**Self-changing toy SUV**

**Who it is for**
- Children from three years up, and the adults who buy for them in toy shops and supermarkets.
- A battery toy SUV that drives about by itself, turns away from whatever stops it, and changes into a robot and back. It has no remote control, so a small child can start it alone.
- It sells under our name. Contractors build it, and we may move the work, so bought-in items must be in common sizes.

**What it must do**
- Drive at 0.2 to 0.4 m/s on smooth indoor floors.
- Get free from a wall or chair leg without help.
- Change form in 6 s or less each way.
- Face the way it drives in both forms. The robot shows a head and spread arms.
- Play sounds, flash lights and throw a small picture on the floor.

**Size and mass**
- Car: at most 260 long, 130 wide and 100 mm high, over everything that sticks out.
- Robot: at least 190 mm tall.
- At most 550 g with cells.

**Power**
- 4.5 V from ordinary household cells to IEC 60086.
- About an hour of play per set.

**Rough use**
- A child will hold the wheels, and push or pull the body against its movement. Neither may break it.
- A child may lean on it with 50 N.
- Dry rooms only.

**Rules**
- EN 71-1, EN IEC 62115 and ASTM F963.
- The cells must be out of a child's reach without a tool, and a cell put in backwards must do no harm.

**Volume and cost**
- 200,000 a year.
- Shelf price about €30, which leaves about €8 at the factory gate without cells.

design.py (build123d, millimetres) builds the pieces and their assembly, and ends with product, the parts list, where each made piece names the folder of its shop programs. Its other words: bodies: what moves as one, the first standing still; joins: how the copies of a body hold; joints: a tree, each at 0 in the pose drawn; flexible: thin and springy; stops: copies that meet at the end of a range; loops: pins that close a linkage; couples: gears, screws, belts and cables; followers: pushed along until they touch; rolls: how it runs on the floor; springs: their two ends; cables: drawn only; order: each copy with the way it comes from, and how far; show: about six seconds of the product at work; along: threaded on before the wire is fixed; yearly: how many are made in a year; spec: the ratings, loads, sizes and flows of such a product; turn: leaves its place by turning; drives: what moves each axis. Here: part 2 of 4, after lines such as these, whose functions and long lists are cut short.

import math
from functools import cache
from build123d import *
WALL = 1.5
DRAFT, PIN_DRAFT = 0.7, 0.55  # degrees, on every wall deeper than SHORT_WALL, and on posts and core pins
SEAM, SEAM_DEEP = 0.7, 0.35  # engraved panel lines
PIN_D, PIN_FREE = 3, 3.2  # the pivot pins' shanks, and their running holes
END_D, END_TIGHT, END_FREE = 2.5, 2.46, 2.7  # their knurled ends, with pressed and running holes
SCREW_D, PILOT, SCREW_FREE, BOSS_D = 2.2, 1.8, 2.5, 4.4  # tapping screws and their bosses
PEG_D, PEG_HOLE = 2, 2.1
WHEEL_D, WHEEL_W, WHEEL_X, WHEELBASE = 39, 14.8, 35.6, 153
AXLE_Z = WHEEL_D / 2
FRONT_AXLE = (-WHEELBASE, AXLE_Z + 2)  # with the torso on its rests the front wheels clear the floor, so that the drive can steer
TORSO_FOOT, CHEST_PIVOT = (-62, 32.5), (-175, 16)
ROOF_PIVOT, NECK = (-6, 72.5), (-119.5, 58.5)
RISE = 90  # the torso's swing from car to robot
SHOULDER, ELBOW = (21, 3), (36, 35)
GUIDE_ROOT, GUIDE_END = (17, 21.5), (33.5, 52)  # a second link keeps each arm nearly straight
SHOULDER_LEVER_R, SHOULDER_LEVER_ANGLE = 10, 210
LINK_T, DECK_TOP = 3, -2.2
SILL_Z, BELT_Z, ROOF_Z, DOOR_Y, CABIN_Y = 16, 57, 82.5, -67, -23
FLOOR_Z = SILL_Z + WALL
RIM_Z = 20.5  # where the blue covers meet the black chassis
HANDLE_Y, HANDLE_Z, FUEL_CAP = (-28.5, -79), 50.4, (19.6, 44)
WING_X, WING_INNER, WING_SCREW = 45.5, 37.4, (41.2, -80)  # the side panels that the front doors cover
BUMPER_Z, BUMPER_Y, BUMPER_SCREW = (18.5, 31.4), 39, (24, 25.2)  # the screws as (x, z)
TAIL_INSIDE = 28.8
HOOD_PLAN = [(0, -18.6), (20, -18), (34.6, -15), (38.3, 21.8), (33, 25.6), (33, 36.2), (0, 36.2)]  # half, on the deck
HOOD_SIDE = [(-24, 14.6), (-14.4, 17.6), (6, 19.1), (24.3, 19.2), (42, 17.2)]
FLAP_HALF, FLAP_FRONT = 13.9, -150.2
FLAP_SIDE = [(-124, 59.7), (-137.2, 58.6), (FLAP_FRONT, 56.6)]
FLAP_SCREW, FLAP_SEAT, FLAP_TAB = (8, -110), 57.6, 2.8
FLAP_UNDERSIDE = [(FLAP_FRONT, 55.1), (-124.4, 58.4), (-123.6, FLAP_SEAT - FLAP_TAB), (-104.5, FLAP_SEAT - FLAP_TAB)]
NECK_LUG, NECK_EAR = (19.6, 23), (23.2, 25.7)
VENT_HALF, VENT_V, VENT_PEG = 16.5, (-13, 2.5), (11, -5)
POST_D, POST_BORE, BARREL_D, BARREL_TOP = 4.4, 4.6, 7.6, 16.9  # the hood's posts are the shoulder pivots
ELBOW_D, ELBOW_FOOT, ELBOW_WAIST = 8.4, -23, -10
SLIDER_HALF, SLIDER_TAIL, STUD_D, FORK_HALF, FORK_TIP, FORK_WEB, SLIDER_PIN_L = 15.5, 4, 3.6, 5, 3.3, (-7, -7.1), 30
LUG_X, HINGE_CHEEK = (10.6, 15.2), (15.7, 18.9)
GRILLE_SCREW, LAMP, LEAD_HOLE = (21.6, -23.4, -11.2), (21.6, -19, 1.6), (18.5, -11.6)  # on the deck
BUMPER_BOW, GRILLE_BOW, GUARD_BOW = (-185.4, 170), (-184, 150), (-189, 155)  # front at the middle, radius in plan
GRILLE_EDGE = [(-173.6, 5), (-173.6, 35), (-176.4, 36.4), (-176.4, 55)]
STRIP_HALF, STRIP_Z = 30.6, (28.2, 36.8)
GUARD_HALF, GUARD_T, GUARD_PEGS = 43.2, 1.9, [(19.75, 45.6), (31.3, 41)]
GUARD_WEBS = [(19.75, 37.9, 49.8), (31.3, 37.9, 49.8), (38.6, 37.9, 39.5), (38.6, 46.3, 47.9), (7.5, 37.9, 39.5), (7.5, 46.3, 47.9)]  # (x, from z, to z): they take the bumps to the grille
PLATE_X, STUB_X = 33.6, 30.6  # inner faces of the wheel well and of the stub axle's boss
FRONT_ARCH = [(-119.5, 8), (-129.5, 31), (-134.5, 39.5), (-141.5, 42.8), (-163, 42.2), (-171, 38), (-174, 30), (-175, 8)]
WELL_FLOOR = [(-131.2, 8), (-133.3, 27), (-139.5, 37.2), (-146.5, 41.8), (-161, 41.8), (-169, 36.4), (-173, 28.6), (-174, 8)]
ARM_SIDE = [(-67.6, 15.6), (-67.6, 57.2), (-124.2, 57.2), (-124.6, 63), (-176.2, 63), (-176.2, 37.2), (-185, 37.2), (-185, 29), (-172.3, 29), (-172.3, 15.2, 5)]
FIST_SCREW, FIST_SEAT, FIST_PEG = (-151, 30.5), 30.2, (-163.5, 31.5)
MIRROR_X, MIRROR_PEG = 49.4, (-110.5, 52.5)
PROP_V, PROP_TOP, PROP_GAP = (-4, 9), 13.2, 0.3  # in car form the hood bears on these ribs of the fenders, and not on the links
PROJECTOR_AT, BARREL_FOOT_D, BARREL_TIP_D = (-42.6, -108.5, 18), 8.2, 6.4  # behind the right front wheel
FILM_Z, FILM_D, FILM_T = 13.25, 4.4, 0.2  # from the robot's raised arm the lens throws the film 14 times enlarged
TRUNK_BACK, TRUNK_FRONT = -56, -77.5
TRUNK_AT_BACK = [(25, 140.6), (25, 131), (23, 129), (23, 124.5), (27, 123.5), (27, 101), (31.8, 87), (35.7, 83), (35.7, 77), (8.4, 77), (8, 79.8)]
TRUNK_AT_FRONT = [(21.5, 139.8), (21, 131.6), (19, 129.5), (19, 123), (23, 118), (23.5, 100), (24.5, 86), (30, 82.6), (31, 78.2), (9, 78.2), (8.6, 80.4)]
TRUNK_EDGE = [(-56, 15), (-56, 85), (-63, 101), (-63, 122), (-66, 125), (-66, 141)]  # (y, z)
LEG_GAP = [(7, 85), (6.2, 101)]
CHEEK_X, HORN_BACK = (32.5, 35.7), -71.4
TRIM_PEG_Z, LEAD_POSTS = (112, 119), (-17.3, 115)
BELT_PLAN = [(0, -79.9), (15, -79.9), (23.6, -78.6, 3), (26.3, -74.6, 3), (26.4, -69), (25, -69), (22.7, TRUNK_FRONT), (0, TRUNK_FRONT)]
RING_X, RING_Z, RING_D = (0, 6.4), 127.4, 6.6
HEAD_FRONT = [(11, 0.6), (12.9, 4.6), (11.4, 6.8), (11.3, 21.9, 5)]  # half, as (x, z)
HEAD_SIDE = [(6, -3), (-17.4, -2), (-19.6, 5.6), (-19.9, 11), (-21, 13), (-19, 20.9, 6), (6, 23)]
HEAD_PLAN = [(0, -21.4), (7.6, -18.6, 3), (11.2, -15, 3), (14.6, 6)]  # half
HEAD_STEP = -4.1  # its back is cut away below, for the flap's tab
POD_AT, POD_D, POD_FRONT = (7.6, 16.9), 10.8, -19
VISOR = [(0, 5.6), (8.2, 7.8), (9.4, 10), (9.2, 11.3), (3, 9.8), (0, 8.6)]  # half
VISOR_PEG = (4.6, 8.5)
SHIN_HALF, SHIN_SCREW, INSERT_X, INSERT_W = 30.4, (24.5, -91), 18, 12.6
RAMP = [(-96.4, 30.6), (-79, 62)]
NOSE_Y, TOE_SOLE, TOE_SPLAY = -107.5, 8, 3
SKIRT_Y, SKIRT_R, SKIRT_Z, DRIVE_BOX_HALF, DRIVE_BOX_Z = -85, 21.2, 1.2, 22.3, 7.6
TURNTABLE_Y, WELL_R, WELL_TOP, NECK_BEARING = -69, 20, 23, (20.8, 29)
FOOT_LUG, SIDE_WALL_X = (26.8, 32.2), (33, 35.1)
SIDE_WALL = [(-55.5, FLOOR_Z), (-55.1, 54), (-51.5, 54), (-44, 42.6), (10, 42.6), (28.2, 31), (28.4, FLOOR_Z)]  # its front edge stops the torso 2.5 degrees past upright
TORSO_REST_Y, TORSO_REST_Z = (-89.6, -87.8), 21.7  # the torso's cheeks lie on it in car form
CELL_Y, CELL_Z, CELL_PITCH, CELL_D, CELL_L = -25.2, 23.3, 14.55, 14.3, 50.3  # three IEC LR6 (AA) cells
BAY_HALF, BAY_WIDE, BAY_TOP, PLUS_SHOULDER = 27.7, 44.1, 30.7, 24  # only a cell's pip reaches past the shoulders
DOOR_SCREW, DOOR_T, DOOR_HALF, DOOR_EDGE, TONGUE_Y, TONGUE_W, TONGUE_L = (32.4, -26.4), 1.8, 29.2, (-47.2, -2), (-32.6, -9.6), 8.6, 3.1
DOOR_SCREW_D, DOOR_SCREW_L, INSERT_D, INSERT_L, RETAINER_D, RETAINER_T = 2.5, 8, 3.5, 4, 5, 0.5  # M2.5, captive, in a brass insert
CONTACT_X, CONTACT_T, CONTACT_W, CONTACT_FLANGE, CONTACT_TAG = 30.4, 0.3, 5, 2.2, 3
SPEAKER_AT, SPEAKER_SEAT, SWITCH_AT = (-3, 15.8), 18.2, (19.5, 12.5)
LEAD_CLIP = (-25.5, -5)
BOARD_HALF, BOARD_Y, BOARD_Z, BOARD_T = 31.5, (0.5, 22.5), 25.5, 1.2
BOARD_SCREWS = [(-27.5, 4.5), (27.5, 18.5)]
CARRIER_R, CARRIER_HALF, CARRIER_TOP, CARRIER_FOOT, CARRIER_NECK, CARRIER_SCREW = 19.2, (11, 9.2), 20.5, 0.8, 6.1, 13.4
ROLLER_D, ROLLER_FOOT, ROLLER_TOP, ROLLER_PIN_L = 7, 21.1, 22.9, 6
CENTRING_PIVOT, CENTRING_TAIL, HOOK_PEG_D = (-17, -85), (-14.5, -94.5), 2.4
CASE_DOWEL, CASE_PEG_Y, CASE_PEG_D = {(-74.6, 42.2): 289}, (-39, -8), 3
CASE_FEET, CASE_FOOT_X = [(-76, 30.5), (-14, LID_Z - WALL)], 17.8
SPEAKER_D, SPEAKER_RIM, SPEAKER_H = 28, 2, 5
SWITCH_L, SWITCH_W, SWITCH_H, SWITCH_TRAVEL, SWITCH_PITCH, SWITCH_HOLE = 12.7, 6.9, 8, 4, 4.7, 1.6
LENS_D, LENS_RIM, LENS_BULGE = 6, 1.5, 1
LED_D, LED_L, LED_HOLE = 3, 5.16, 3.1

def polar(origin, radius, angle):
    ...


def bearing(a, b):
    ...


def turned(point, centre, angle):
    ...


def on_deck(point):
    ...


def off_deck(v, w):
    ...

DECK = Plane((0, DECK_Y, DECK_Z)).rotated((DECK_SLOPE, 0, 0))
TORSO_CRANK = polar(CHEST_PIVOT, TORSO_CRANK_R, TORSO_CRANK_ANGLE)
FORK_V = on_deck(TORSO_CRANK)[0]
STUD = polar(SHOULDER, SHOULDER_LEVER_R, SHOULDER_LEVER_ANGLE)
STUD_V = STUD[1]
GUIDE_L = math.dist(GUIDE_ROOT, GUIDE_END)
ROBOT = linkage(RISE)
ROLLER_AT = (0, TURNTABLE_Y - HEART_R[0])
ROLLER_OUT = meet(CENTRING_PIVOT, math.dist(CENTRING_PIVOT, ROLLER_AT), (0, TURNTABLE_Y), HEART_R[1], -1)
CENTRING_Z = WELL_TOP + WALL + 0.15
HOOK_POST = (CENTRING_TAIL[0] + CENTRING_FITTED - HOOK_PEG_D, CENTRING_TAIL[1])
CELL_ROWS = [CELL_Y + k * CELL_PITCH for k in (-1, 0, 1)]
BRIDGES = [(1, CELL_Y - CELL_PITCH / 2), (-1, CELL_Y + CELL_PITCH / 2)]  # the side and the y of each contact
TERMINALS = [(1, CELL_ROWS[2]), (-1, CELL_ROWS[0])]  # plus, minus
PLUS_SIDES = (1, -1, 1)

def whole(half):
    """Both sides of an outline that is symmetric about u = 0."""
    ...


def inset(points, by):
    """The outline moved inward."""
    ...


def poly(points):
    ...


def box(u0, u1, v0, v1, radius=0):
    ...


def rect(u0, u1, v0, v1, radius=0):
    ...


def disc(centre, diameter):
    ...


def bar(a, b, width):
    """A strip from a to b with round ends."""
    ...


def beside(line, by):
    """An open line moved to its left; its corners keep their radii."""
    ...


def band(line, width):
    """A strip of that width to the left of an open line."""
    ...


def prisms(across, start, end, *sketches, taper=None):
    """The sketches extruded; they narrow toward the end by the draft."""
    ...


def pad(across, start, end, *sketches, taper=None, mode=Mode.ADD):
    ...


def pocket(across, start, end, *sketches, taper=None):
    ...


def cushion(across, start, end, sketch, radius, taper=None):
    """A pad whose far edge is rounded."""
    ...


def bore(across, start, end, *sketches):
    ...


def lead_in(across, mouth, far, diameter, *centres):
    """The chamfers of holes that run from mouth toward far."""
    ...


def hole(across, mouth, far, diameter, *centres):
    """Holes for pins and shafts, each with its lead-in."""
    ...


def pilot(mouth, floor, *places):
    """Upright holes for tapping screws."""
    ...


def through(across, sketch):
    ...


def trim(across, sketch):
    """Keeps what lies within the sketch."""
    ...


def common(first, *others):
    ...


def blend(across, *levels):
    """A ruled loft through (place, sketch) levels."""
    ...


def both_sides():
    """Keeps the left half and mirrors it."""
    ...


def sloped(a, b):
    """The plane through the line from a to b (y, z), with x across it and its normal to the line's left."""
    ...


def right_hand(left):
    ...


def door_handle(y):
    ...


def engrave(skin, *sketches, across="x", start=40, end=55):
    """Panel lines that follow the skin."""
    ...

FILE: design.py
def make_shin_insert():
    """Four lapped plates, drawn on the shin's slope."""
    half, step = INSERT_W / 2, (math.dist(*RAMP) - 0.8) / 4
    with BuildPart() as insert:
        teeth = [p for k in range(4) for p in ((0.7 + step * k, 2.4), (0.3 + step * (k + 1), 3.5))]
        add(through("x", poly([(0.6, 0), *teeth, (0.6 + 4 * step, 0)])))
        trim("y", poly(whole([(half, 0), (half - 0.1, 2), (half - 1.6, 3.2), (0, 3.9)])))
        pocket("z", 0, 1.1, rect(-half + WALL, half - WALL, 2.2, 13.5), rect(-half + WALL, half - WALL, 26, 4 * step - 1))
        pad("z", 0, -1.2, rect(2.6, 3.8, 16.5, 24.1), rect(-3.8, -2.6, 16.5, 24.1))
    return insert.part


def make_toe():
    """About its screw; the heel lies under the chassis."""
    sole = TOE_SOLE
    with BuildPart() as toe:
        add(blend("z", (sole, poly(whole([(5.8, -7.9), (8.6, -11.1), (8.6, -18), (5.6, -21)]))), (SILL_Z - WALL, poly(whole([(5.4, -7.8), (8.2, -11.2), (8.2, -16.4), (5.2, -19)]))), (17.6, poly(whole([(4, -8.4), (5.4, -11.4), (5.4, -13.4), (3.4, -14.6)])))))
        add(blend("z", (sole, rect(-3, 3, -27.6, -17)), (10.6, rect(-2.6, 2.6, -27.4, -17)), (14.6, rect(-1.8, 1.8, -20.6, -16))))  # middle claw
        add(blend("z", (sole, rect(3.9, 8, -23.6, -17)), (10.2, rect(4.2, 7.7, -23.2, -17)), (13.2, rect(4.8, 7.2, -18.6, -16))))  # side claw
        pad("z", sole, 15.4, rect(6, 9.4, -15.6, -12.6, 0.8), taper=4)  # knuckle
        add(blend("z", (sole - 1, poly(whole([(4.4, -9.2), (7.1, -11.6), (7.1, -17), (4.6, -19.4)]))), (13, poly(whole([(4.2, -9.4), (6.7, -11.8), (6.7, -15.6), (4.2, -17.8)]))), (15.8, poly(whole([(3.2, -9.8), (4.6, -11.9), (4.6, -13), (2.8, -13.8)])))), mode=Mode.SUBTRACT)
        pocket("z", sole, 11, rect(-1.3, 1.3, -22.6, -17), taper=6)
        pad("z", SILL_Z - WALL, SILL_Z, poly(whole([(3.45, 3.2, 2), (3.45, -3), (4.6, -9)])))
        add(common(prisms("z", SILL_Z - WALL, sole, rect(2.2, 3.45, -9, 1.2), taper=PIN_DRAFT)[0], through("x", poly([(-10, sole), (-0.5, sole), (1.5, 12), (1.5, SILL_Z), (-10, SILL_Z)]))))  # heel rib
        add(common(through("x", poly([(-18.2, sole + 0.5), (-18, 2.4, 3.3), (-11.2, 2.4, 3.3), (-11, sole + 0.5)])), prisms("z", sole + 0.5, 1, rect(7.1, 8.5, -20, -10))[0]))  # skid
        bore("z", 10, 20, disc((0, 0), SCREW_FREE))
        both_sides()
    return toe.part


# Torso
@cache
def trunk_skin(depth):
    with BuildPart() as skin:
        slack = depth * 1.06
        back, front = (poly(inset(whole(half[::-1]), slack)) for half in (TRUNK_AT_BACK, TRUNK_AT_FRONT))
        add(blend("y", (TRUNK_BACK + 0.3 * (1 + depth), back), (TRUNK_FRONT + depth, front)))
        pocket("y", -80, -50, poly(inset(whole(LEG_GAP), -depth)), taper=1)
        thigh = through("x", poly(inset([(-73, 90), (-80.8, 90.4), (-83.6, 97, 8), (-79.8, 103), (-73, 103.4)], depth)))
        add(common(thigh, through("z", poly(inset([(8, -72), (9, -83.8, 3.4), (23.2 - depth * 0.5, -83.8, 5), (24.2 - depth * 0.7, -72)], depth)))))
        breast = poly(inset([(9, 133, 3.6), (14, 129.8, 3.6), (21.2 - depth * 0.3, 132, 3.6), (21.2 - depth * 0.3, 139.6, 3.6), (9, 139.6, 3.6)], depth))
        add(cushion("y", -76.6 + depth, -82.6 + depth, breast, 3 - depth, taper=4))
        both_sides()
    return skin.part


def torso_clearings():
    """Room for the knees, and a way for the lamps' leads"""
    return prisms("y", -50, -67.5, poly(whole([(30.8, 70), (30.8, 80), (22, 88), (22, 108)])), taper=1) + prisms("y", -60, -74, rect(16.4, 20.3, 137, 142), taper=2)


def make_torso():
    """Waist, thighs and knees in one shell."""
    pivot, crank = (turned(p, TORSO_FOOT, -RISE) for p in (CHEST_PIVOT, TORSO_CRANK))
    face = TRUNK_FRONT + 0.6
    with BuildPart() as torso:
        add(trunk_skin(0))
        split(bisect_by=Plane.YZ)
        pad("y", face, -79.6, rect(-10.6, 10.6, 131.2, 139.6), taper=22)  # breast band
        pad("y", -79, -80.2, rect(-5, 5, 133.8, 137, 0.8), taper=20)
        add(common(prisms("y", -65, -78, poly([(22.4, 133.2), (26.5, 135.2), (30.4, 138.4), (30.4, 140.5), (20, 140.5)]), taper=1.5)[0], through("z", poly([(20, -77.2), (30.4, -74.4, 1), (30.6, HORN_BACK), (23.9, HORN_BACK), (23.6, -65), (20, -65)]))))  # horn
        add(cushion("y", face, -79.4, poly([(10.4, 128.4, 0.9), (11, 125.6, 0.9), (18.6, 124.6, 1.2), (18.8, 128, 1.2)]), 0.7, taper=3))  # rib
        pad("y", face, -78.6, poly([(10.6, 108.6), (13, 108), (22.6, 114.4), (22.4, 117.6), (15.6, 114.8)]), taper=25)  # groin plate
        add(cushion("y", -62, -79.8, disc((22.2, 110.4), 8), 1.2, taper=0.8))  # hip
        add(cushion("y", -79.6, -80.5, disc((22.2, 110.4), 4.2), 0.5))
        add(cushion("y", face, -79.6, poly([(8.6, 108, 0.9), (9.6, 105.4, 2), (15.6, 105.6, 3), (20, 108.4), (19, 110.6), (14.6, 107.8, 3)]), 0.7, taper=2))
        knob = through("x", poly([(-62, 101.9), (-78.4, 102.2, 2.6), (-78.4, 107.6, 2.6), (-62, 107.9)]))
        add(common(knob, through("z", poly([(19, -80), (29.8, -80), (30.4, HORN_BACK), (26.5, HORN_BACK), (26.2, -62), (19, -62)]))))  # side knob
        add(cushion("y", face, -81.8, disc((16.2, 104), 5), 0.5, taper=4))
        pocket("y", -81.8, -81, disc((16.2, 104), 2.4))
        pad("y", face, -80.8, rect(8, 24.2, 88.4, 91.8), taper=14)  # cuff
        pad("y", -63, -78.4, poly([(22, 85.8), (27, 86.4), (27.2, 91.4), (22, 93.6)]), taper=2)
        add(cushion("y", face, -81.4, rect(10.4, 21.4, 82.4, 89, 1.8), 0.6, taper=8))  # knee vent
        pocket("y", -81.4, -78, rect(12.6, 19.2, 84, 87.4), taper=10)
        pad("y", face, -79, poly([(9.2, 78.4), (30, 78.4), (29.4, 82.4), (24, 83.6), (9, 83.6)]), taper=35)  # knee cap
        add([common(step, trunk_skin(-0.45)) for step in prisms("y", -56, -70.6, *(rect(22, 40, z, z + 1.3) for z in (88, 91.4, 94.8, 98.2)), taper=0.6)])  # stepped flank
        add([groove - trunk_skin(SEAM_DEEP) for groove in prisms("y", -85, -79.9, rect(15.8, 16.6, 92.6, 100.4), rect(9.6, 22.8, 94, 94.7), taper=0)], mode=Mode.SUBTRACT)
        add(trunk_skin(WALL), mode=Mode.SUBTRACT)
        trim("x", poly([*TRUNK_EDGE, (-66, 150), (-95, 150), (-95, 15)]))
        add(torso_clearings(), mode=Mode.SUBTRACT)
        cheek = [(-56, 26.3, 5.5), (-56, 82), (-72.6, 82), (-73, 31), (-68, 26.5)]
        add(common(prisms("y", TRUNK_BACK, -74, rect(*CHEEK_X, 20, 81.6))[0], through("x", poly(cheek))))
        pocket("y", -73.2, -72.2, *(rect(33.5, 34.7, z, z + 4) for z in (58, 64, 70)))
        lug = [(-80, 139), (pivot[0] - 4, pivot[1] + 2.6, 3.4), (crank[0] + 2.8, crank[1] + 3.6, 2.8), (-65.6, 139)]
        add(common(prisms("y", TRUNK_EDGE[-1][0], -84, rect(LUG_X[0] - 0.1, LUG_X[1] + 0.1, 130, 160), taper=0.6)[0], through("x", poly(lug))))
        hole("x", LUG_X[1], 5, END_TIGHT, pivot, crank)
        bore("x", 30, 40, disc(TORSO_FOOT, PIN_FREE))
        bore("y", -80, -70, *(disc((0, z), PEG_HOLE) for z in TRIM_PEG_Z))
        both_sides()
        x, z = LEAD_POSTS
        pad("y", TRUNK_FRONT + 1, -67.6, *(disc((x + side * 1.65, z), 2.3) for side in (1, -1)))  # the lamps' leads are glued between them
    return torso.part


def make_belt():
    with BuildPart() as belt:
        pad("y", -68, -81, poly(whole([(0, 109), (8.6, 109.2), (12.4, 112.4), (15.4, 116.6), (28, 120.8), (28, 126.4), (22, 125), (14, 121.4), (10.4, 118), (8, 125.6)])), taper=1.5)
        trim("z", poly(BELT_PLAN))
        add([cushion("y", TRUNK_FRONT, -81.4, disc((x, RING_Z), RING_D + 0.4), 0.9, taper=4) for x in RING_X])
        pocket("y", -81.4, -79.2, *(disc((x, RING_Z), 3.8) for x in RING_X), taper=10)
        bore("y", -82, -70, *(disc((0, z), PEG_HOLE) for z in TRIM_PEG_Z))
        both_sides()
    return belt.part


def make_shield():
    back = BELT_PLAN[0][1]
    rim = whole([(0, 103.3), (5, 107.6), (5.8, 110.4), (9.6, 112.6), (11.7, 118.6), (6.5, 123.5)])
    with BuildPart() as shield:
        pad("y", back, back - 0.7, poly(rim))
        pad("y", back - 0.7, back - 1.9, poly(rim), taper=35)
        crest = [(side * x, back - out, z) for side in (1, -1) for x, out, z in ((5.6, 0.6, 122.8), (6.6, 0.6, 117), (4.6, 0.6, 108), (0, 0.6, 104.2), (2.8, 3.3, 120.6), (3.2, 3.3, 110), (0, 4, 120), (0, 4, 108.6))]
        ConvexPolyhedron(sorted(set(crest)))
        pocket("y", back, back - 2, rect(-2, 2, TRIM_PEG_Z[0] + 1.6, TRIM_PEG_Z[1] - 1.6, 0.8), taper=10)
        pad("y", back, TRUNK_FRONT + WALL + 0.3, *(disc((0, z), PEG_D) for z in TRIM_PEG_Z), taper=0.5)
    return shield.part


# Flap and head
HEAD_BACK = [(y - NECK[0], z - NECK[1]) for y, z in (turned(p, NECK, ROBOT["roof"]) for p in FLAP_UNDERSIDE[1::-1])]


def make_flap():
    """It is screwed under the windscreen, so the roof's swing against the chest stands it up."""
    with BuildPart() as flap:
        add(through("x", poly([*FLAP_SIDE, *FLAP_UNDERSIDE, (FLAP_UNDERSIDE[-1][0], FLAP_SEAT), (-122.6, FLAP_SEAT)])))
        trim("z", poly(whole([(FLAP_HALF, FLAP_FRONT, 3), (FLAP_HALF, -123), (11.5, -120), (11.5, FLAP_UNDERSIDE[-1][0] - 0.1, 2)])))
        pocket("z", 58.6, 57, rect(-3.5, 3.5, -146, -143))
        pad("z", 58.4, 59.7, *(rect(x - 0.5, x + 0.5, -136, -132) for x in range(0, 13, 2)))  # cowl louvres
        pad("z", 58.8, 60.1, rect(-13, 13, -127.8, -126.6))  # wiper
        pad("z", 58.6, FLAP_SEAT - FLAP_TAB, rect(8.2, 9.6, -133, -123), rect(2.6, 4, -133, -123))  # they brace the neck and locate the head
        pad("z", 56.6, 55, rect(-4.5, 4.5, -145.4, -143.4))
        bore("z", 50, 60, disc(FLAP_SCREW, SCREW_FREE))
        both_sides()
    return flap.part


@cache
def head_skin(depth):
    front = prisms("y", 4, -25, poly(inset(whole(HEAD_FRONT), depth)), taper=1.2)[0]
    return common(front, through("x", poly(inset(HEAD_SIDE, depth))), through("z", poly(inset(whole(HEAD_PLAN), depth))))


def head_pod(depth):
    return cushion("y", 4, POD_FRONT + depth, disc(POD_AT, POD_D - 2 * depth), 4.6 - depth, taper=0.8)


def head_back():
    """All that lies before the flap."""
    foot = polar(HEAD_BACK[0], 0.7, bearing(*HEAD_BACK))
    return through("x", poly([(HEAD_STEP, -10), (HEAD_STEP, 5.4), foot, *HEAD_BACK[1:], (-40, 30), (-40, -10)]))


def make_head():
    """Helmet, brow and mask."""
    face = lambda outline, out: common(prisms("y", -13, -25, poly(outline), taper=1)[0], head_skin(-out))
    with BuildPart() as head:
        add(head_skin(0))
        split(bisect_by=Plane.YZ)
        add(head_pod(0))
        add(face(whole([(0, 8.7), (3, 9.9), (9.2, 11.4), (9, 13.4), (3.2, 12.8), (2, 11.4), (0, 11.2)]), 1.4))  # brow
        add(face(whole([(0, 12), (2.6, 13.6), (5.6, 14.4), (5, 20), (2, 20.2), (1.7, 16.6), (0, 15.2)]), 0.6))  # crest
        add(face(whole([(1.7, 0.9), (3.8, 6.2), (0, 5.2)]), 0.8))  # mask
        add([vent - head_skin(0.5) for vent in prisms("y", -25, -15, *(poly([(x, z), (x + 2.6, z + 0.5), (x + 2.6, z + 1.3), (x, z + 0.8)]) for x, z in ((3.8, 1.8), (4.4, 3.4), (5, 5))), taper=0)], mode=Mode.SUBTRACT)
        add([head_skin(WALL), head_pod(WALL)], mode=Mode.SUBTRACT)
        add(head_back(), mode=Mode.INTERSECT)
        bore("y", -26, -15, disc(VISOR_PEG, 1.7))
        both_sides()
    return head.part


def make_visor():
    with BuildPart() as visor:
        pad("y", -13, -25, poly(inset(whole(VISOR), 0.05)), taper=1)
        trim("z", poly(whole([(0, -22), (8.2, -19.8, 2), (10.9, -16.9), (10.9, -13)])))
        add(head_skin(0), mode=Mode.SUBTRACT)
        pad("y", -20.2, -17.6, disc(VISOR_PEG, 1.6))
        both_sides()
    return visor.part


# Chest; hood, frame, slider and links are drawn on the deck
VENT_PLANE = sloped(*HOOD_SIDE[1:3])


@cache
def hood_skin(depth):
    side = poly(inset([(-24, 0), *HOOD_SIDE, (42, 0)], depth))
    shoulder = poly(inset(whole([(46, 0), (46, 13), (29, 19.3), (20, 24)]), depth))
    return common(through("x", side), through("y", shoulder))


def make_hood():
    neck = on_deck(NECK)
    with BuildPart() as hood:
        add(hood_skin(0))
        add(hood_skin(WALL), mode=Mode.SUBTRACT)
        pad("z", 5, 25, poly(HOOD_PLAN), taper=0, mode=Mode.INTERSECT)
        pad("z", 17.6, 19.6, *(rect(x - 0.5, x + 0.5, 25.6, 29.6) for x in range(16, 29, 2)), band([(16, 33.4), (30, 31.4)], 1.3))  # cowl louvres and wiper
        pocket("z", 20, 18.8, rect(-30, 30, 23.6, 23.6 + SEAM))
        bore("z", 10, 25, rect(-FLAP_HALF - 0.4, FLAP_HALF + 0.4, on_deck((FLAP_FRONT, FLAP_SIDE[2][1]))[0] - 0.6, 50, 3.3), disc(VENT_PEG, PEG_HOLE + 0.2))
        for post in (SHOULDER, GUIDE_ROOT):
            pad("z", 18.2, DECK_TOP, disc(post, POST_D + 0.38), taper=PIN_DRAFT)
            pilot(DECK_TOP, 9, post)
        add(common(prisms("z", 19, -0.05, rect(4.2, 5.8, -13, 8.6), taper=0.6)[0], hood_skin(0.8) + prisms("z", 1, -1, rect(0, 10, -15, 10))[0]))  # holds the slider down
        lug = [(30, 17.4), (33, 13.8), (neck[0] + 2.6, neck[1] - 2.6, 2.4), (neck[0] + 2.6, neck[1] + 2.5, 2.4), (39.2, neck[1] + 2.3), (37.6, 16.8), (35, 17.4)]
        add(common(through("x", poly(lug)), prisms("z", 19, 10, rect(*NECK_LUG, 25, 50))[0]))
        hole("x", NECK_LUG[1], 15, END_TIGHT, neck)
        add(common(prisms("z", 18, PROP_TOP + PROP_GAP, rect(PLATE_X, PLATE_X + 1.4, PROP_V[0] - 4, PROP_V[1] + 3))[0], hood_skin(0.8)))
        both_sides()
    return hood.part


def make_hood_vent():
    """Drawn on the hood's front slope."""
    front, rear = (v - HOOD_SIDE[1][0] for v in VENT_V)
    with BuildPart() as vent:
        pad("z", 0, 1.2, rect(-VENT_HALF, VENT_HALF, front, rear, 1), taper=5)
        pad("z", 1.2, 2, *(rect(-10.6, 10.6, front + 1 + 2 * k, front + 2.3 + 2 * k) for k in range(7)), taper=5)
        add(common(through("x", poly([(front + 1, 0.5), (front + 3, 3.2, 2), (rear - 3, 3.2, 2), (rear - 1, 0.5)])), prisms("z", 0.5, 4, rect(12.6, 14.6, front, rear), taper=4)[0]))  # lifting handle
        pad("z", 0, -2.2, disc((VENT_PEG[0], VENT_PEG[1] - HOOD_SIDE[1][0] + 0.05), PEG_D))
        both_sides()
    return vent.part


def block_hollow():
    """It cores out the block that takes the grille's screw."""
    x, seat, high = GRILLE_SCREW
    return prisms("y", seat - 1, seat + 5.8, rect(HINGE_CHEEK[1] - 0.4, x + 0.8, high + 2.2, DECK_TOP - WALL - 0.1, 0.6))[0]


def make_chest_frame():
    """The deck under the shoulder linkage"""
    v, w = on_deck(CHEST_PIVOT)
    under, slot, stop = DECK_TOP - WALL, FORK_WEB[0] + ROBOT["slide"] + 0.6, STUD_V + SLIDER_TAIL + ROBOT["slide"] + 0.4
    with BuildPart() as frame:
        pad("z", under, DECK_TOP, poly([(FORK_HALF + 0.2, -23.4), (24.9, -23.4), (24.9, 7), (21.2, 26, 3), (13.4, 26, 1), (13.4, stop + WALL, 2), (0, stop + WALL), (0, slot), (FORK_HALF + 0.2, slot)]))
        pad("z", DECK_TOP, -0.3, rect(0, 11, stop, stop + WALL))  # the slider's stop
        pad("z", DECK_TOP, -0.3, rect(SLIDER_HALF + 0.15, SLIDER_HALF + 1.45, -21, 7))  # the slider's rail
        cheek = [(v - 3.3, under + 0.5), (v - 3.1, w - 3.1, 3), (v + 3.1, w - 3.1, 3), (v + 3.6, under + 0.5)]
        add(common(through("x", poly(cheek)), prisms("z", under + 0.5, w - 4, rect(HINGE_CHEEK[0] - 0.15, HINGE_CHEEK[1] + 0.15, -30, -10), taper=0.6)[0]))
        x, seat, high = GRILLE_SCREW
        pad("z", under + 0.5, high - 2.4, rect(18.5, x + 2.3, seat, seat + 7.2), taper=0.6)
        bore("y", seat - 1, seat + 7.4, disc((x, high), PILOT))
        add(block_hollow(), mode=Mode.SUBTRACT)
        x, back, high = LAMP
        pad("z", DECK_TOP, high + 3, rect(x - 3, x + 3, back - 2, back + 0.04))
        bore("y", back - 3, back + 1, disc((x, high), LED_HOLE))
        bore("x", 10, 19.4, disc((v, w), PIN_FREE))
        bore("z", -5, 0, disc(SHOULDER, SCREW_FREE), disc(GUIDE_ROOT, SCREW_FREE), disc(LEAD_HOLE, 3), bar(LEAD_HOLE, (26, LEAD_HOLE[1]), 1.2))  # the leads slip in from the edge
        both_sides()
    return frame.part


def make_slider():
    """The torso's pin pushes its fork back; its two slots swing the upper arms out"""
    low, under, (tail, throat) = on_deck(CHEST_PIVOT)[1] + 1.5, DECK_TOP + 0.1, FORK_WEB
    front = [(-4.4, under), (-4.3, throat), (-3.3, low), (-1.38, low), (-1.29, throat)]
    rear = [(1.29, throat), (1.38, low), (3.9, low), (7.2, throat), (7.8, -4.9), (tail - FORK_V, under)]
    with BuildPart() as slider:
        pad("z", under, -0.25, poly(whole([(FORK_HALF, FORK_V + front[0][0]), (SLIDER_HALF, -20, 1), (SLIDER_HALF, STUD_V + SLIDER_TAIL, 1)])))
        add(common(through("x", poly([(FORK_V + v, w) for v, w in front + rear])), through("y", poly(whole([(FORK_HALF, under), (FORK_HALF - 0.1, throat), (FORK_TIP, low)])))))
        pocket("z", low, under, rect(-2.4, 2.4, FORK_V + 3, 0), taper=PIN_DRAFT)
        pocket("z", throat, under, rect(-2.4, 2.4, FORK_V - 1.29, FORK_V + 1.29), taper=PIN_DRAFT)
        bore("z", -5, 0, bar((SHOULDER[0] - SHOULDER_LEVER_R - 0.1, STUD_V), (STUD[0] + 0.2, STUD_V), STUD_D + 0.2))
        both_sides()
    return slider.part


def link_ribs(root, end, length, keel):
    """A link's web, from its barrel to the arm's lug, and its keel, which carries on under the lug"""
    start = BARREL_D / 2 - 1
    web = common(through("y", poly([(start, 1), (start, 13), (length - 3, 7), (length, LINK_T), (length, 1)])), prisms("z", 1, 14, rect(0, 40, -1.1, 1.1))[0])
    under = common(through("y", poly([(keel[0], 0), (keel[0] + 9, -4), (keel[1], -4), (keel[1] + 0.2, 0)])), prisms("z", 0, -5, rect(0, 40, -1.1, 1.1))[0])
    add([Pos(*root) * rib.rotate(Axis.Z, bearing(root, end)) for rib in (web, under)])


def pivot_barrel(centre):
    pad("z", 0, BARREL_TOP, disc(centre, BARREL_D), taper=PIN_DRAFT)
    pad("z", 0, DECK_TOP + 0.1, disc(centre, BARREL_D - 0.4))
    pocket("z", BARREL_TOP + 0.4, DECK_TOP, disc(centre, POST_BORE + 0.38), taper=PIN_DRAFT)


@cache
def make_left_upper_arm():
    """Link and elbow post in one piece, in the post's colour"""
    with BuildPart() as link:
        pad("z", 0, LINK_T, bar(SHOULDER, ELBOW, 6.6), bar(SHOULDER, STUD, 6.6), disc(ELBOW, ELBOW_D))
        pad("z", 0, ELBOW_FOOT, disc(ELBOW, ELBOW_D), taper=PIN_DRAFT)
        pad("z", 0, DECK_TOP + 0.2, disc(STUD, STUD_D))
        link_ribs(SHOULDER, ELBOW, 30, (17, 32))
        pivot_barrel(SHOULDER)
        pocket("z", ELBOW_FOOT, ELBOW_WAIST, disc(ELBOW, PIN_FREE + 0.25), taper=PIN_DRAFT)
        pocket("z", LINK_T, ELBOW_WAIST, disc(ELBOW, PIN_FREE + 0.25), taper=PIN_DRAFT)
    return link.part


def make_right_upper_arm():
    return right_hand(make_left_upper_arm())


def make_guide_link():
    with BuildPart() as link:
        pad("z", 0, LINK_T, bar((0, 0), (GUIDE_L, 0), 5), disc((GUIDE_L, 0), 6.6))
        link_ribs((0, 0), (GUIDE_L, 0), 25, (12, 31.6))
        pivot_barrel((0, 0))
        bore("z", -1, 4, disc((GUIDE_L, 0), PIN_FREE))
    return link.part


def bow_y(front, radius, x):
    return front + radius - math.sqrt(radius**2 - x**2)


def bow(front, radius, back=0):
    """All that lies behind a front which is round in plan."""
    return prisms("z", 0, 70, disc((0, front + radius), 2 * (radius - back)), taper=0)[0].rotate(Axis((0, front + radius, 0), (0, 0, 1)), 90)


@cache
def grille_skin(depth):
    with BuildPart() as skin:
        skid = [(-165, 13.2), (-177, 13.8), (-186.5, 25), (-186.5, 42), (-165, 43)]
        add(common(prisms("y", -168, -190, rect(-32.3 + depth, 32.3 - depth, 5, 45))[0], through("x", poly(inset(skid, depth))), bow(*BUMPER_BOW, depth)))
        upper = prisms("y", -168, -190, poly(inset(box(-39.8, 39.8, 37.3, 50), depth)), taper=1.5)[0]
        add(common(upper, bow(*GRILLE_BOW, depth)))
        add(prisms("z", 37.4 - depth * 0.9, 60, rect(-45, 45, -195, GRILLE_BOW[0] - 8), taper=0) + [prisms("z", 37.3 - depth * 0.9, 60, rect(-45, 45, -195, -170), taper=0)[0] - bow(*GRILLE_BOW, depth)], mode=Mode.SUBTRACT)
    return skin.part


def behind_seat(depth):
    """All that lies behind the face which the chest frame offers to the grille, moved forward by depth."""
    return prisms(DECK, -30, 10, rect(0, 40, GRILLE_SCREW[1] - depth, 0), taper=0)[0]


def screw_recess():
    x, z = GRILLE_SCREW[0], off_deck(*GRILLE_SCREW[1:])[1]
    return prisms("y", -190, -175, rect(x - 2.7, x + 2.7, z - 3.3, z + 2.5))[0] - behind_seat(1.3)


def grille_clearings():
    """Room for the hood's edge, the torso's lugs, their pins and the slider's fork."""
    lugs = poly([(LUG_X[0] - 0.6, 5), (HINGE_CHEEK[1] + 2, 5), (HINGE_CHEEK[1] + 2, 18.6), (LUG_X[1] + 0.7, 18.6), (LUG_X[1] + 0.7, 20.6), (LUG_X[0] - 0.6, 20.6)])
    rooms = [(-179.1, rect(-35.2, 35.2, 47.2, 55)), (-184, lugs), (-176.6, rect(-LUG_X[0], LUG_X[0], 5, 20)), (-182.4, poly(whole([(FORK_TIP + 0.3, 15.6), (FORK_HALF + 0.5, 24.4)])))]
    return [prisms("y", -172, front, outline)[0] for front, outline in rooms]

def make_grille():
    x, seat, high = GRILLE_SCREW
    screw_z = off_deck(seat, high)[1]
    with BuildPart() as grille:
        add(grille_skin(0))
        add(grille_skin(WALL), mode=Mode.SUBTRACT)
        trim("x", poly([(-195, 5), *GRILLE_EDGE, (-195, 55)]))
        split(bisect_by=Plane.YZ)
        add(common(prisms("y", -183.6, -178, rect(-18, 18, 38.6, 49))[0], grille_skin(0.5)) - bow(*GRILLE_BOW, 3.2))
        add([slot - bow(*GRILLE_BOW, 2.2) for slot in prisms("y", -185, -178, *(rect(u - 1.6, u + 1.6, 40, 47.6, 1.2) for u in (0, 5, 10, 15)), taper=2)], mode=Mode.SUBTRACT)  # seven slots
        pocket("y", -190, -176, rect(-28, 28, STRIP_Z[0] + 1.6, STRIP_Z[1] - 1.6), taper=1)
        add([lamp - bow(*GRILLE_BOW, 0.55) for lamp in prisms("y", -190, -176, rect(21.4, 30, 39.6, 47.8, 1), rect(32.4, 37.8, 40.2, 47.2, 1), taper=0)], mode=Mode.SUBTRACT)
        pad("y", -180.4, -182.4, disc((25.6, 43.7), 6.4), taper=20)  # head lamp
        pad("y", -183.4, -186, rect(-2.4, 2.4, 22.6, 27.2), taper=6)  # tow hook
        pocket("y", -186, -185, rect(-1.2, 1.2, 23.8, 26))
        add(common(prisms("y", -176, -184, poly(whole([(FORK_TIP + 1.2, 13), (FORK_HALF + 1.9, 24.4)])), taper=2)[0], through("x", poly([(-176.6, 13.8), (-183.6, 14.2, 1.6), (-184, 23.2), (-182.6, 23)]))))  # hinge block; it widens upward over the fork
        add(grille_clearings(), mode=Mode.SUBTRACT)
        well = common(prisms("y", -170, -186, rect(x - 3.8, x + 3.8, screw_z - 2.4, screw_z + 3.8), taper=0.6)[0], grille_skin(0.4))
        add(well - behind_seat(0))
        add(screw_recess(), mode=Mode.SUBTRACT)
        bore("y", -190, -170, disc((x, screw_z - 0.1), SCREW_FREE + 0.1))
        for x, z in GUARD_PEGS:
            bore("y", -190, bow_y(*GRILLE_BOW, x) + 1.9, disc((x, z), 1.6))
        both_sides()
    return grille.part


def make_light_strip():
    low, high = STRIP_Z
    with BuildPart() as strip:
        pad("y", -180, -190, rect(-STRIP_HALF, STRIP_HALF, low, high, 0.8))
        add(bow(*BUMPER_BOW, -1.5), mode=Mode.INTERSECT)
        flutes = prisms("y", -190, -180, *(rect(x - 0.5, x + 0.5, low - 1, high + 1) for x in (2.8, 8.4, 14, 19.6)), taper=0)
        add([flute - bow(*BUMPER_BOW, -1) for flute in flutes], mode=Mode.SUBTRACT)
        pad("y", -184.4, -185.9, disc((25.2, (low + high) / 2), 7), taper=25)  # fog lamp
        add(bow(*BUMPER_BOW), mode=Mode.SUBTRACT)
        both_sides()
    return strip.part


def make_brush_guard():
    windows = [rect(-18.8, 18.8, 39.6, 46.2, 0.8), rect(20.7, 30.4, 39.6, 46.2, 0.8), rect(32.2, 41.4, 39.6, 46.2, 0.8), rect(-18.8, 18.8, 48, 49.8, 0.7), rect(20.7, 30.4, 48, 49.8, 0.7), rect(32.2, 37.4, 48, 49.8, 0.7)]
    with BuildPart() as guard:
        pad("y", -175, -195, poly(whole([(GUARD_HALF, 37.8, 2.2), (GUARD_HALF, 48, 2.2), (39.4, 48), (39.2, 51.6, 2.2)])), taper=0)
        add(bow(*GUARD_BOW), mode=Mode.INTERSECT)
        add(bow(*GUARD_BOW, GUARD_T), mode=Mode.SUBTRACT)
        bore("y", -195, -175, *windows, *(w.mirror(Plane.YZ) for w in windows if w.center().X > 1))
        fillet(guard.faces().sort_by(SortBy.AREA)[-2:].sort_by(Axis.Y)[0].edges(), 0.65)
        for x, low, high in GUARD_WEBS:
            webs = prisms("y", bow_y(*GUARD_BOW, x) + 1.3, -176, *(rect(u - 0.85, u + 0.85, low, high) for u in (x, -x)), taper=0.6)
            add([web - bow(*GRILLE_BOW) for web in webs])
        x = GUARD_PEGS[0][0]
        add([cushion("y", bow_y(*GUARD_BOW, x) + 2.2, bow_y(*GUARD_BOW, x) - 0.7, rect(u - 1.7, u + 1.7, 37.5, 40.2, 0.8), 0.5) - bow(*GUARD_BOW, GUARD_T) for u in (x, -x)])  # knuckles
        for x, z in GUARD_PEGS:
            pad("y", bow_y(*GRILLE_BOW, x) - 0.6, bow_y(*GRILLE_BOW, x) + 1.6, disc((x, z), 1.4), disc((-x, z), 1.4))
    return guard.part


# Arms: front fender and door in one piece
FENDER_EDGE = [(PLATE_X, -123), (PLATE_X, -135), (39, -138.6), (35.6, -173.2), (42, -176.3)]  # against hood and grille, in plan


@cache
def arm_skin(depth):
    with BuildPart() as skin:
        section = through("y", poly([(20, 0), *((x - depth, z) for x, z in ((48, 0), (48.2, 15), (49.2, 20), (48.6, 50), (47.8, 57), (47.6, 70))), (20, 70)]))
        plan = through("z", poly([(20, -60), (52, -60), *((x - depth * 1.05, y + depth * 0.4) for x, y in ((52, -119.5), (47.3, -125), (44.2, -172), (42.4, -190))), (20, -190)]))
        ledge = prisms(Plane(DECK.origin, x_dir=DECK.x_dir, z_dir=-DECK.y_dir), -60, 60, poly([(20, -60), (60, -60), (60, 9.2 - depth * 1.05), (20, 21.4 - depth * 1.05)]), taper=0)[0]
        door = prisms("x", 20, 55, rect(-123.9 + depth, -50, -5, 75))[0]
        add(common(section, plan, ledge + door))
        fore = prisms("x", 20, 55, rect(-195, -178, -5, 75), taper=0)[0]
        add(fore, mode=Mode.SUBTRACT)
        lip = prisms("x", 30, 46.2 - depth, poly(inset(box(-186, -170, 29.3, 36.8), depth)), taper=2)[0]
        add(common(lip, through("z", poly(inset([(20, -185.4), (44.4, -182), (46.6, -176), (46.6, -160), (20, -160)], depth)))))
        add(blend("x", *((x - depth, poly(inset([(y, z if z > 8 else -8) for y, z in outline], -depth * 1.1))) for x, outline in ((PLATE_X + WALL, WELL_FLOOR), (46.5, FRONT_ARCH), (55, [(y, z + 0.3) for y, z in FRONT_ARCH])))), mode=Mode.SUBTRACT)
    return skin.part


def fender_gap():
    """Where the hood and the grille's end lie."""
    return prisms("z", 44.6, 70, poly([(20, -123), *FENDER_EDGE, (42, -190), (20, -190)]), taper=0)[0]


def deck_lug(low, high, plan):
    slab = prisms("x", 47.9, 26, poly([off_deck(v, w) for v, w in ((20, low - 0.13), (65, low - 0.13), (65, high + 0.13), (20, high + 0.13))]), taper=0.6)[0]
    return common(slab, prisms(DECK, low - 1, high + 1, poly(plan), taper=0)[0], arm_skin(0.6))


@cache
def make_left_arm():
    with BuildPart() as arm:
        add(arm_skin(0))
        add(arm_skin(WALL), mode=Mode.SUBTRACT)
        add(prisms("x", PLATE_X, 56, poly(ARM_SIDE)), mode=Mode.INTERSECT)
        add(fender_gap(), mode=Mode.SUBTRACT)
        pocket("x", 45, 35.6, rect(-186, -182.4, 31, 35.2), taper=2)  # recess in the bumper's end
        arch = [(-123, 16.2), *FRONT_ARCH[1:6], (-172.6, 34)]
        flare = prisms("x", 42, 52, poly([*arch, *((*p, radius) for p, radius in zip(beside(arch, -3.4)[::-1], (0, 5, 10, 10, 10, 10, 0)))]), taper=2)[0]
        add(common(flare, through("z", poly([(40, -110), (50.4, -110), (49.6, -135), (46.6, -176), (40, -176)]))) - arm_skin(0.6) - blend("x", (41, poly(FRONT_ARCH)), (53, poly(FRONT_ARCH))))
        add(prisms("x", PLATE_X - 0.5, 44.6, rect(-134.7, -124.7, 54.5, 60.3, 1.5), taper=5)[0] - arm_skin(0.6) - fender_gap())  # cowl block
        engrave(arm_skin(SEAM_DEEP), band([(-119.4, 55.5), (-119.4, 22), (-117.5, 19.5)], SEAM), *(rect(-133.5 + 0.9 * k, -127, 52.4 - 1.6 * k, 53.1 - 1.6 * k) for k in range(5)), start=44)
        door_handle(HANDLE_Y[1])
        pad("x", 48.2, 49.9, rect(-114, -70.5, 32.4, 36.2, 1.3), taper=28)  # rubbing strip
        pad("x", 48.2, 49.9, rect(-117, -68.6, 17, 19.4), rect(-117, -68.6, 22.6, 25), taper=22)
        pad("x", 45.9, 47.6, bar((-130.5, 44.2), (-136, 48), 2.4), taper=10)  # badge
        pad("x", 43.8, 45.6, rect(-167.5, -160.5, 46.4, 48.6, 0.6), taper=10)  # hood latch
        y, z = MIRROR_PEG
        pad("x", 47.6, MIRROR_X, rect(y - 3, y + 3, z - 3, z + 3, 0.8), taper=10)
        bore("x", 45, 52, rect(y - 1.25, y + 1.25, z - 1.25, z + 1.25))
        y, z = FRONT_AXLE
        pad("x", PLATE_X, STUB_X, rect(y - 3.1, y + 3.1, z - 3.1, z + 3.1, 0.8), *(rect(y + u - 0.6, y + u + 0.6, 15.8, z) for u in (-2.5, 2.5)))  # axle block
        pad("x", PLATE_X + 1, WHEEL_X + 0.9, disc(FRONT_AXLE, 5.8))
        bore("x", 25, 40, disc(FRONT_AXLE, PIN_FREE))
        pad("x", PLATE_X, FIST_SEAT, disc(FIST_SCREW, BOSS_D + 0.1))
        bore("x", 25, 40, disc(FIST_SCREW, PILOT))
        pad("x", PLATE_X, PLATE_X - 2.5, rect(FIST_PEG[0] - 0.7, FIST_PEG[0] + 0.7, 25.4, 37.1))
        x, v = ELBOW
        add(deck_lug(ELBOW_FOOT - 2, ELBOW_FOOT - 0.2, [(50, v - 4.6), (x - 4.2, v - 4, 3.9), (x - 4.2, v + 4, 3.9), (50, v + 6)]))
        add(deck_lug(LINK_T + 0.2, LINK_T + 3.2, [(50, v - 4.6), (x - 3.6, v - 3.8, 3), (GUIDE_END[0] - 3.4, GUIDE_END[1] + 3, 3), (50, GUIDE_END[1] + 4)]))
        bore(DECK, -30, -20, disc(ELBOW, PIN_FREE))
        hole(DECK, LINK_T + 0.2, 7, END_TIGHT, ELBOW, GUIDE_END)
        for v in PROP_V:
            rib = prisms("x", 47, PLATE_X, poly([off_deck(v + u, w) for u, w in ((-0.95, 2), (0.95, 2), (0.95, PROP_TOP + 0.13), (-0.95, PROP_TOP + 0.13))]), taper=PIN_DRAFT)[0]
            add(common(rib, arm_skin(0.6)))
        rib = prisms("x", 47, 40.5, poly([off_deck(v, w) for v, w in ((-14, 8), (14, 8), (14, 9.3), (-14, 9.3))]))[0]  # along the fender's inner side
        add(common(rib, arm_skin(0.6)))
    return arm.part


def barrel_d(height):
    """The projector barrel's diameter, that far above its foot."""
    return BARREL_FOOT_D - (BARREL_FOOT_D - BARREL_TIP_D) * max(height - 3, 0) / (FILM_Z + LED_L - 3.6)


def make_right_arm():
    """A shelf and two saddles in its door take the projector"""
    x, y, z = PROJECTOR_AT
    with BuildPart() as arm:
        add(right_hand(make_left_arm()))
        for low, high, seat in ((-1.3, 0, LENS_D - 0.6), (1.3, 2.6, BARREL_FOOT_D + 0.06), (12, 13.3, barrel_d(12) + 0.06)):
            saddle = prisms("x", -47.9, x - 0.6, rect(y - 5, y + 5, z + low - 0.05, z + high + 0.05), taper=PIN_DRAFT)[0]
            add(saddle - through("z", disc((x, y), seat)))
    return arm.part


@cache
def fist_skin(depth):
    with BuildPart() as skin:
        for top, outline in ((26.6, box(-169.8, -156.4, 23.4, 39.1, 2.2)), (27.8, [(-162, 24.9), (-141, 24.7), (-141, 35.6), (-151, 37.2), (-162, 35.8)]), (29.2, [(-146, 24.2), (-132.4, 24.2), (-132.4, 34.2), (-146, 35)])):
            pad("x", PLATE_X + depth, top + depth, poly(inset(outline, depth)), taper=4)
    return skin.part


@cache
def make_left_fist():
    with BuildPart() as fist:
        add(fist_skin(0))
        pad("x", 27, 25.6, *(rect(-168.6, -163.4, z, z + 3, 0.7) for z in (24.6, 28, 31.4, 34.8)), rect(-162.2, -157.6, 32, 37.8, 1.2), taper=10)  # fingers and thumb
        pad("x", 28.4, 26.8, rect(-155, -142.2, 25.4, 27.6, 0.6), rect(-147.4, -142.2, 29, 34.6, 0.8), taper=14)
        pocket("x", 26.8, 27.3, *(rect(y, y + 0.7, 25, 28) for y in (-153.6, -152.2, -150.8)))
        pad("x", 29.6, 28.4, *(bar((-139, z), (-135, z), 1.8) for z in (27.4, 31)), taper=12)
        add(fist_skin(WALL), mode=Mode.SUBTRACT)
        pad("x", 28.6, FIST_SEAT, disc(FIST_SCREW, 7))
        pocket("x", 26, FIST_SEAT - 1.2, disc(FIST_SCREW, 4.7))
        bore("x", 26, 34, disc(FIST_SCREW, SCREW_FREE))
    return fist.part


def make_right_fist():
    return right_hand(make_left_fist())


def make_mirror():
    """About its peg; the same piece serves both sides."""
    with BuildPart() as glass:
        for side in (1, -1):
            pad("y", 0, side * 1.8, poly([(0, -2), (3, -2, 1), (3.6, 4.6), (7.4, 4.6, 1), (7.4, 11.8, 1), (-1, 11.8, 1), (-1, 5.2), (0, 4.8)]), taper=5)
        pad("y", -1.2, 1.2, rect(-2.6, 0.5, -1.2, 1.2))
    return glass.part


# Chassis and battery bay
def screw_boss(foot, top, *places):
    pad("z", foot, top, *(disc(place, BOSS_D + 0.2) for place in places))
    pilot(top, max(foot, top - 9), *places)


def u_outline(radius, rear):
    return poly([(-radius, rear), (-radius, SKIRT_Y - radius, radius), (radius, SKIRT_Y - radius, radius), (radius, rear)])


def tongue_windows():
    return prisms("z", FLOOR_Z, SILL_Z - DOOR_T - 0.1, *(rect(-DOOR_HALF - TONGUE_L - 0.65, -DOOR_HALF - 0.1, y - TONGUE_W / 2 - 0.2, y + TONGUE_W / 2 + 0.2) for y in TONGUE_Y))


def door_outline():
    (front, rear), (x, y) = DOOR_EDGE, DOOR_SCREW
    return [(-DOOR_HALF, front, 1.5), (DOOR_HALF, front, 1.5), (DOOR_HALF, y - 8), (x + 3.2, y - 3, 2), (x + 3.2, y + 3, 2), (DOOR_HALF, y + 8), (DOOR_HALF, rear, 1.5), (-DOOR_HALF, rear, 1.5)]


def roller_slot():
    return prisms("z", WELL_TOP + WALL, CARRIER_TOP - 0.2, bar(*((x + 0.2, y) for x, y in (ROLLER_AT, ROLLER_OUT)), ROLLER_D + 2))[0]


def nose_slot():
    return prisms("z", RIM_Z, 11.5, rect(-3.6, 3.6, NOSE_Y - 1, NOSE_Y + WALL + 0.3))[0] - prisms("z", FLOOR_Z, SKIRT_Z, u_outline(SKIRT_R + 0.1, -82))[0]


def plus_shoulders(side, y):
    """They keep a reversed cell off the plus contact"""
    edge = [(BAY_HALF + 0.5, BAY_TOP), (PLUS_SHOULDER, BAY_TOP), (PLUS_SHOULDER + 0.12, CELL_Z - 3), (PLUS_SHOULDER + 1.6, CELL_Z - 5), (BAY_HALF + 0.5, CELL_Z - 5)]
    ribs = prisms("z", BAY_TOP, SILL_Z, *(rect(-30, 30, y + u - 0.65, y + u + 0.65) for u in (-3.55, 3.55)), taper=PIN_DRAFT)
    return [common(rib, through("y", poly([(side * x, z) for x, z in edge]))) for rib in ribs]


def make_chassis():
    front = [(0, NOSE_Y), (8, NOSE_Y + 0.8, 4), (8.6, -98.4), (25.6, -98.4), (SHIN_HALF, -89.6)]
    wing = [(WING_INNER, -91.6), (WING_X - 0.1, -90.5), (WING_X - 0.1, -88.9)]
    sill = [(43.7, -88.9), (43.7, -65.3), (47.4, -65.3), (47.4, -25), (SIDE_WALL_X[1] + 0.05, -20.6), (SIDE_WALL_X[1] + 0.05, 30.5, 2), (0, 30.5)]
    turntable, bay = (0, TURNTABLE_Y), box(-BAY_HALF, BAY_HALF, CELL_Y - BAY_WIDE / 2, CELL_Y + BAY_WIDE / 2)
    with BuildPart() as chassis:
        pad("z", SILL_Z, FLOOR_Z, poly(whole([*front, (WING_INNER, -89.6), *wing, *sill])), u_outline(SKIRT_R, -82), taper=DRAFT)
        pad("z", SILL_Z, RIM_Z, poly(whole([*front, (SHIN_HALF, -68)])), poly([*wing, (WING_INNER, -88.9)]))
        pocket("z", RIM_Z, FLOOR_Z, poly(inset(whole([*front, (SHIN_HALF, -60)]), WALL)))
        pad("z", SILL_Z, SKIRT_Z, u_outline(SKIRT_R, -82))  # round guard before the drive
        pad("z", SILL_Z, DRIVE_BOX_Z, rect(-DRIVE_BOX_HALF, DRIVE_BOX_HALF, -84.4, -47.4))
        pad("z", SILL_Z, 9, poly(whole([(0, NOSE_Y), (5, NOSE_Y + 0.5), (5.6, -104)])))
        pocket("z", SKIRT_Z, SILL_Z, u_outline(SKIRT_R - WALL, -78), rect(-DRIVE_BOX_HALF + 1.4, DRIVE_BOX_HALF - 1.4, -81.6, -48.7))
        pad("z", FLOOR_Z, WELL_TOP + WALL, disc(turntable, 2 * (WELL_R + WALL)))
        pocket("z", SILL_Z, WELL_TOP, disc(turntable, 2 * WELL_R))
        for root, end in zip((WELL_TOP, WELL_TOP + WALL), NECK_BEARING):
            pad("z", root, end, disc(turntable, CARRIER_NECK + 2 * WALL + 0.15))
        pocket("z", *NECK_BEARING, disc(turntable, CARRIER_NECK + 0.15), taper=PIN_DRAFT)
        lead_in("z", *NECK_BEARING, CARRIER_NECK + 0.15, turntable)
        pad("z", FLOOR_Z, TORSO_REST_Z, rect(SHIN_HALF + 0.4, WING_INNER - 0.3, TORSO_REST_Y[0] + 0.05, TORSO_REST_Y[1]))
        pad("z", FLOOR_Z, BAY_TOP + WALL, poly(inset(bay, -WALL)))
        pocket("z", SILL_Z, BAY_TOP, poly(bay))
        pad("z", BAY_TOP, BAY_TOP - 3, *(rect(-22, 22, y - 0.6, y + 0.6) for _, y in BRIDGES))
        bore("z", BAY_TOP - 1, BAY_TOP + 2, *(rect(CELL_L / 2 - 0.4, BAY_HALF - 0.18, y - CONTACT_W / 2 - 0.2, y + CONTACT_W / 2 + 0.2) for y in CELL_ROWS))
        for (y, top), foot in zip(CASE_FEET, (WELL_TOP + WALL, BAY_TOP + WALL)):
            screw_boss(foot, top, (CASE_FOOT_X, y))
        y, z = TORSO_FOOT
        add(common(prisms("z", FLOOR_Z, 40, rect(FOOT_LUG[0] - 0.15, FOOT_LUG[1] + 0.15, -75, -50), taper=0.6)[0], through("x", poly([(y - 4.6, FLOOR_Z), (y - 4, z + 4, 3.9), (y + 4, z + 4, 3.9), (y + 4.6, FLOOR_Z)]))))
        add(common(prisms("z", SILL_Z, 40, rect(FOOT_LUG[0] + 1.45, FOOT_LUG[1] - 1.45, -75, -50), taper=0.6)[0], through("x", poly([(y - 3.1, SILL_Z), (y - 2.5, z + 2.5, 2.4), (y + 2.5, z + 2.5, 2.4), (y + 3.1, SILL_Z)]))), mode=Mode.SUBTRACT)
        hole("x", FOOT_LUG[1], 20, END_TIGHT, TORSO_FOOT)
        add(common(prisms("z", FLOOR_Z, 55, rect(*SIDE_WALL_X, -60, 35), taper=PIN_DRAFT)[0], through("x", poly(SIDE_WALL))))  # inner wheel arch
        pad("z", FLOOR_Z, BAY_TOP + WALL, rect(BAY_HALF + 0.9, SIDE_WALL_X[0] + 0.8, bay[0][1] - WALL, bay[0][1]))
        pad("x", SIDE_WALL_X[1] - 0.5, WHEEL_X + 0.9, disc((0, AXLE_Z), 5.6))
        hole("x", WHEEL_X + 0.9, 30, END_FREE, (0, AXLE_Z))
        x, z = BUMPER_SCREW
        pad("z", FLOOR_Z, z + 2.4, rect(x - 2.7, x + 2.7, 22.9, TAIL_INSIDE - 0.05))
        pocket("z", SILL_Z, z - 2.4, rect(x - 1.2, x + 1.2, 24.4, TAIL_INSIDE - WALL))
        bore("y", 22, 30, disc(BUMPER_SCREW, PILOT))
        bore("z", SILL_Z, FLOOR_Z, disc(SHIN_SCREW, SCREW_FREE), disc(WING_SCREW, SCREW_FREE))
        both_sides()
        add([roller_slot(), nose_slot()], mode=Mode.SUBTRACT)
        pad("z", FLOOR_Z, BAY_TOP + WALL, *(rect(*sorted((side * (CONTACT_X + 1), side * (SIDE_WALL_X[0] + 0.6))), y - 2, y + 2) for side, y in BRIDGES + TERMINALS))  # webs to the wheel arches
        screw_boss(FLOOR_Z, BAY_TOP + WALL, *((side * CONTACT_X, y) for side, y in BRIDGES + TERMINALS))
        screw_boss(FLOOR_Z, BOARD_Z, *BOARD_SCREWS)
        for side, y in zip(PLUS_SIDES, CELL_ROWS):
            add(plus_shoulders(side, y))
            pocket("z", BAY_TOP, BAY_TOP + SEAM_DEEP, *(rect(x - 3, x + 3, y - 0.6, y + 0.6) for x in (-17, 17)), rect(side * 17 - 0.6, side * 17 + 0.6, y - 3, y + 3))  # plus and minus
        x, y = DOOR_SCREW
        tip = SILL_Z - DOOR_T + DOOR_SCREW_L + 0.8
        pad("z", FLOOR_Z, tip + 1.2, rect(BAY_HALF + 0.9, x + 3.5, y - 3.4, y + 3.4))
        for top, diameter in ((SILL_Z + RETAINER_T + 0.2, RETAINER_D + 0.3), (SILL_Z + RETAINER_T + 0.2 + INSERT_L, INSERT_D), (tip, DOOR_SCREW_D + 0.3)):
            bore("z", SILL_Z, top, disc(DOOR_SCREW, diameter))
        pad("z", SILL_Z, SILL_Z - DOOR_T, (poly(inset(door_outline(), -1.4)) - poly(inset(door_outline(), -0.2))).face())  # the door lies flush in this rim
        pad("z", SILL_Z, SILL_Z - DOOR_T - WALL, *(rect(-DOOR_HALF - TONGUE_L - 0.3, -DOOR_HALF - 0.5, y - TONGUE_W / 2 - 1.7, y + TONGUE_W / 2 + 1.7) for y in TONGUE_Y))  # bridges for its tongues
        add(tongue_windows(), mode=Mode.SUBTRACT)
        pad("z", FLOOR_Z, WELL_TOP + WALL, disc(CENTRING_PIVOT, 6))
        hole("z", WELL_TOP + WALL, FLOOR_Z, END_TIGHT, CENTRING_PIVOT)
        x, y = HOOK_POST
        pad("z", FLOOR_Z, RIM_Z, rect(x - 1.6, x + 1.6, y - 3, y + 1.6))
        pad("z", RIM_Z, CENTRING_Z + 3, disc(HOOK_POST, HOOK_PEG_D))
        add([cushion("z", BAY_TOP + WALL, BAY_TOP + WALL + 2.8, disc((0, y), CASE_PEG_D), 0.6) for y in CASE_PEG_Y])  # they locate the gearbox
        x, y = LEAD_CLIP
        pad("z", BAY_TOP + WALL, BAY_TOP + WALL + 6, *(disc((x + side * 1.6, y), 2.3) for side in (1, -1)))  # the lamps' leads are glued between them
        x, y = SPEAKER_AT
        pad("z", FLOOR_Z, SPEAKER_SEAT, disc(SPEAKER_AT, SPEAKER_D))
        bore("z", FLOOR_Z, SPEAKER_SEAT, disc(SPEAKER_AT, SPEAKER_D - 2 * SPEAKER_RIM))
        pad("z", FLOOR_Z, SPEAKER_SEAT + 1.6, *(disc(polar(SPEAKER_AT, SPEAKER_D / 2 + 1.1, angle), 2) for angle in (45, 135, 225, 315)))
        bore("z", SILL_Z, FLOOR_Z, *(bar((x + u, y - v), (x + u, y + v), 2.2) for u, v in ((-8, 5.5), (-4, 9), (0, 10), (4, 9), (8, 5.5))))
        x, y = SWITCH_AT
        bore("z", SILL_Z, FLOOR_Z, rect(x - SWITCH_TRAVEL - 0.5, x + SWITCH_TRAVEL + 0.5, y - 2, y + 2))
    return chassis.part
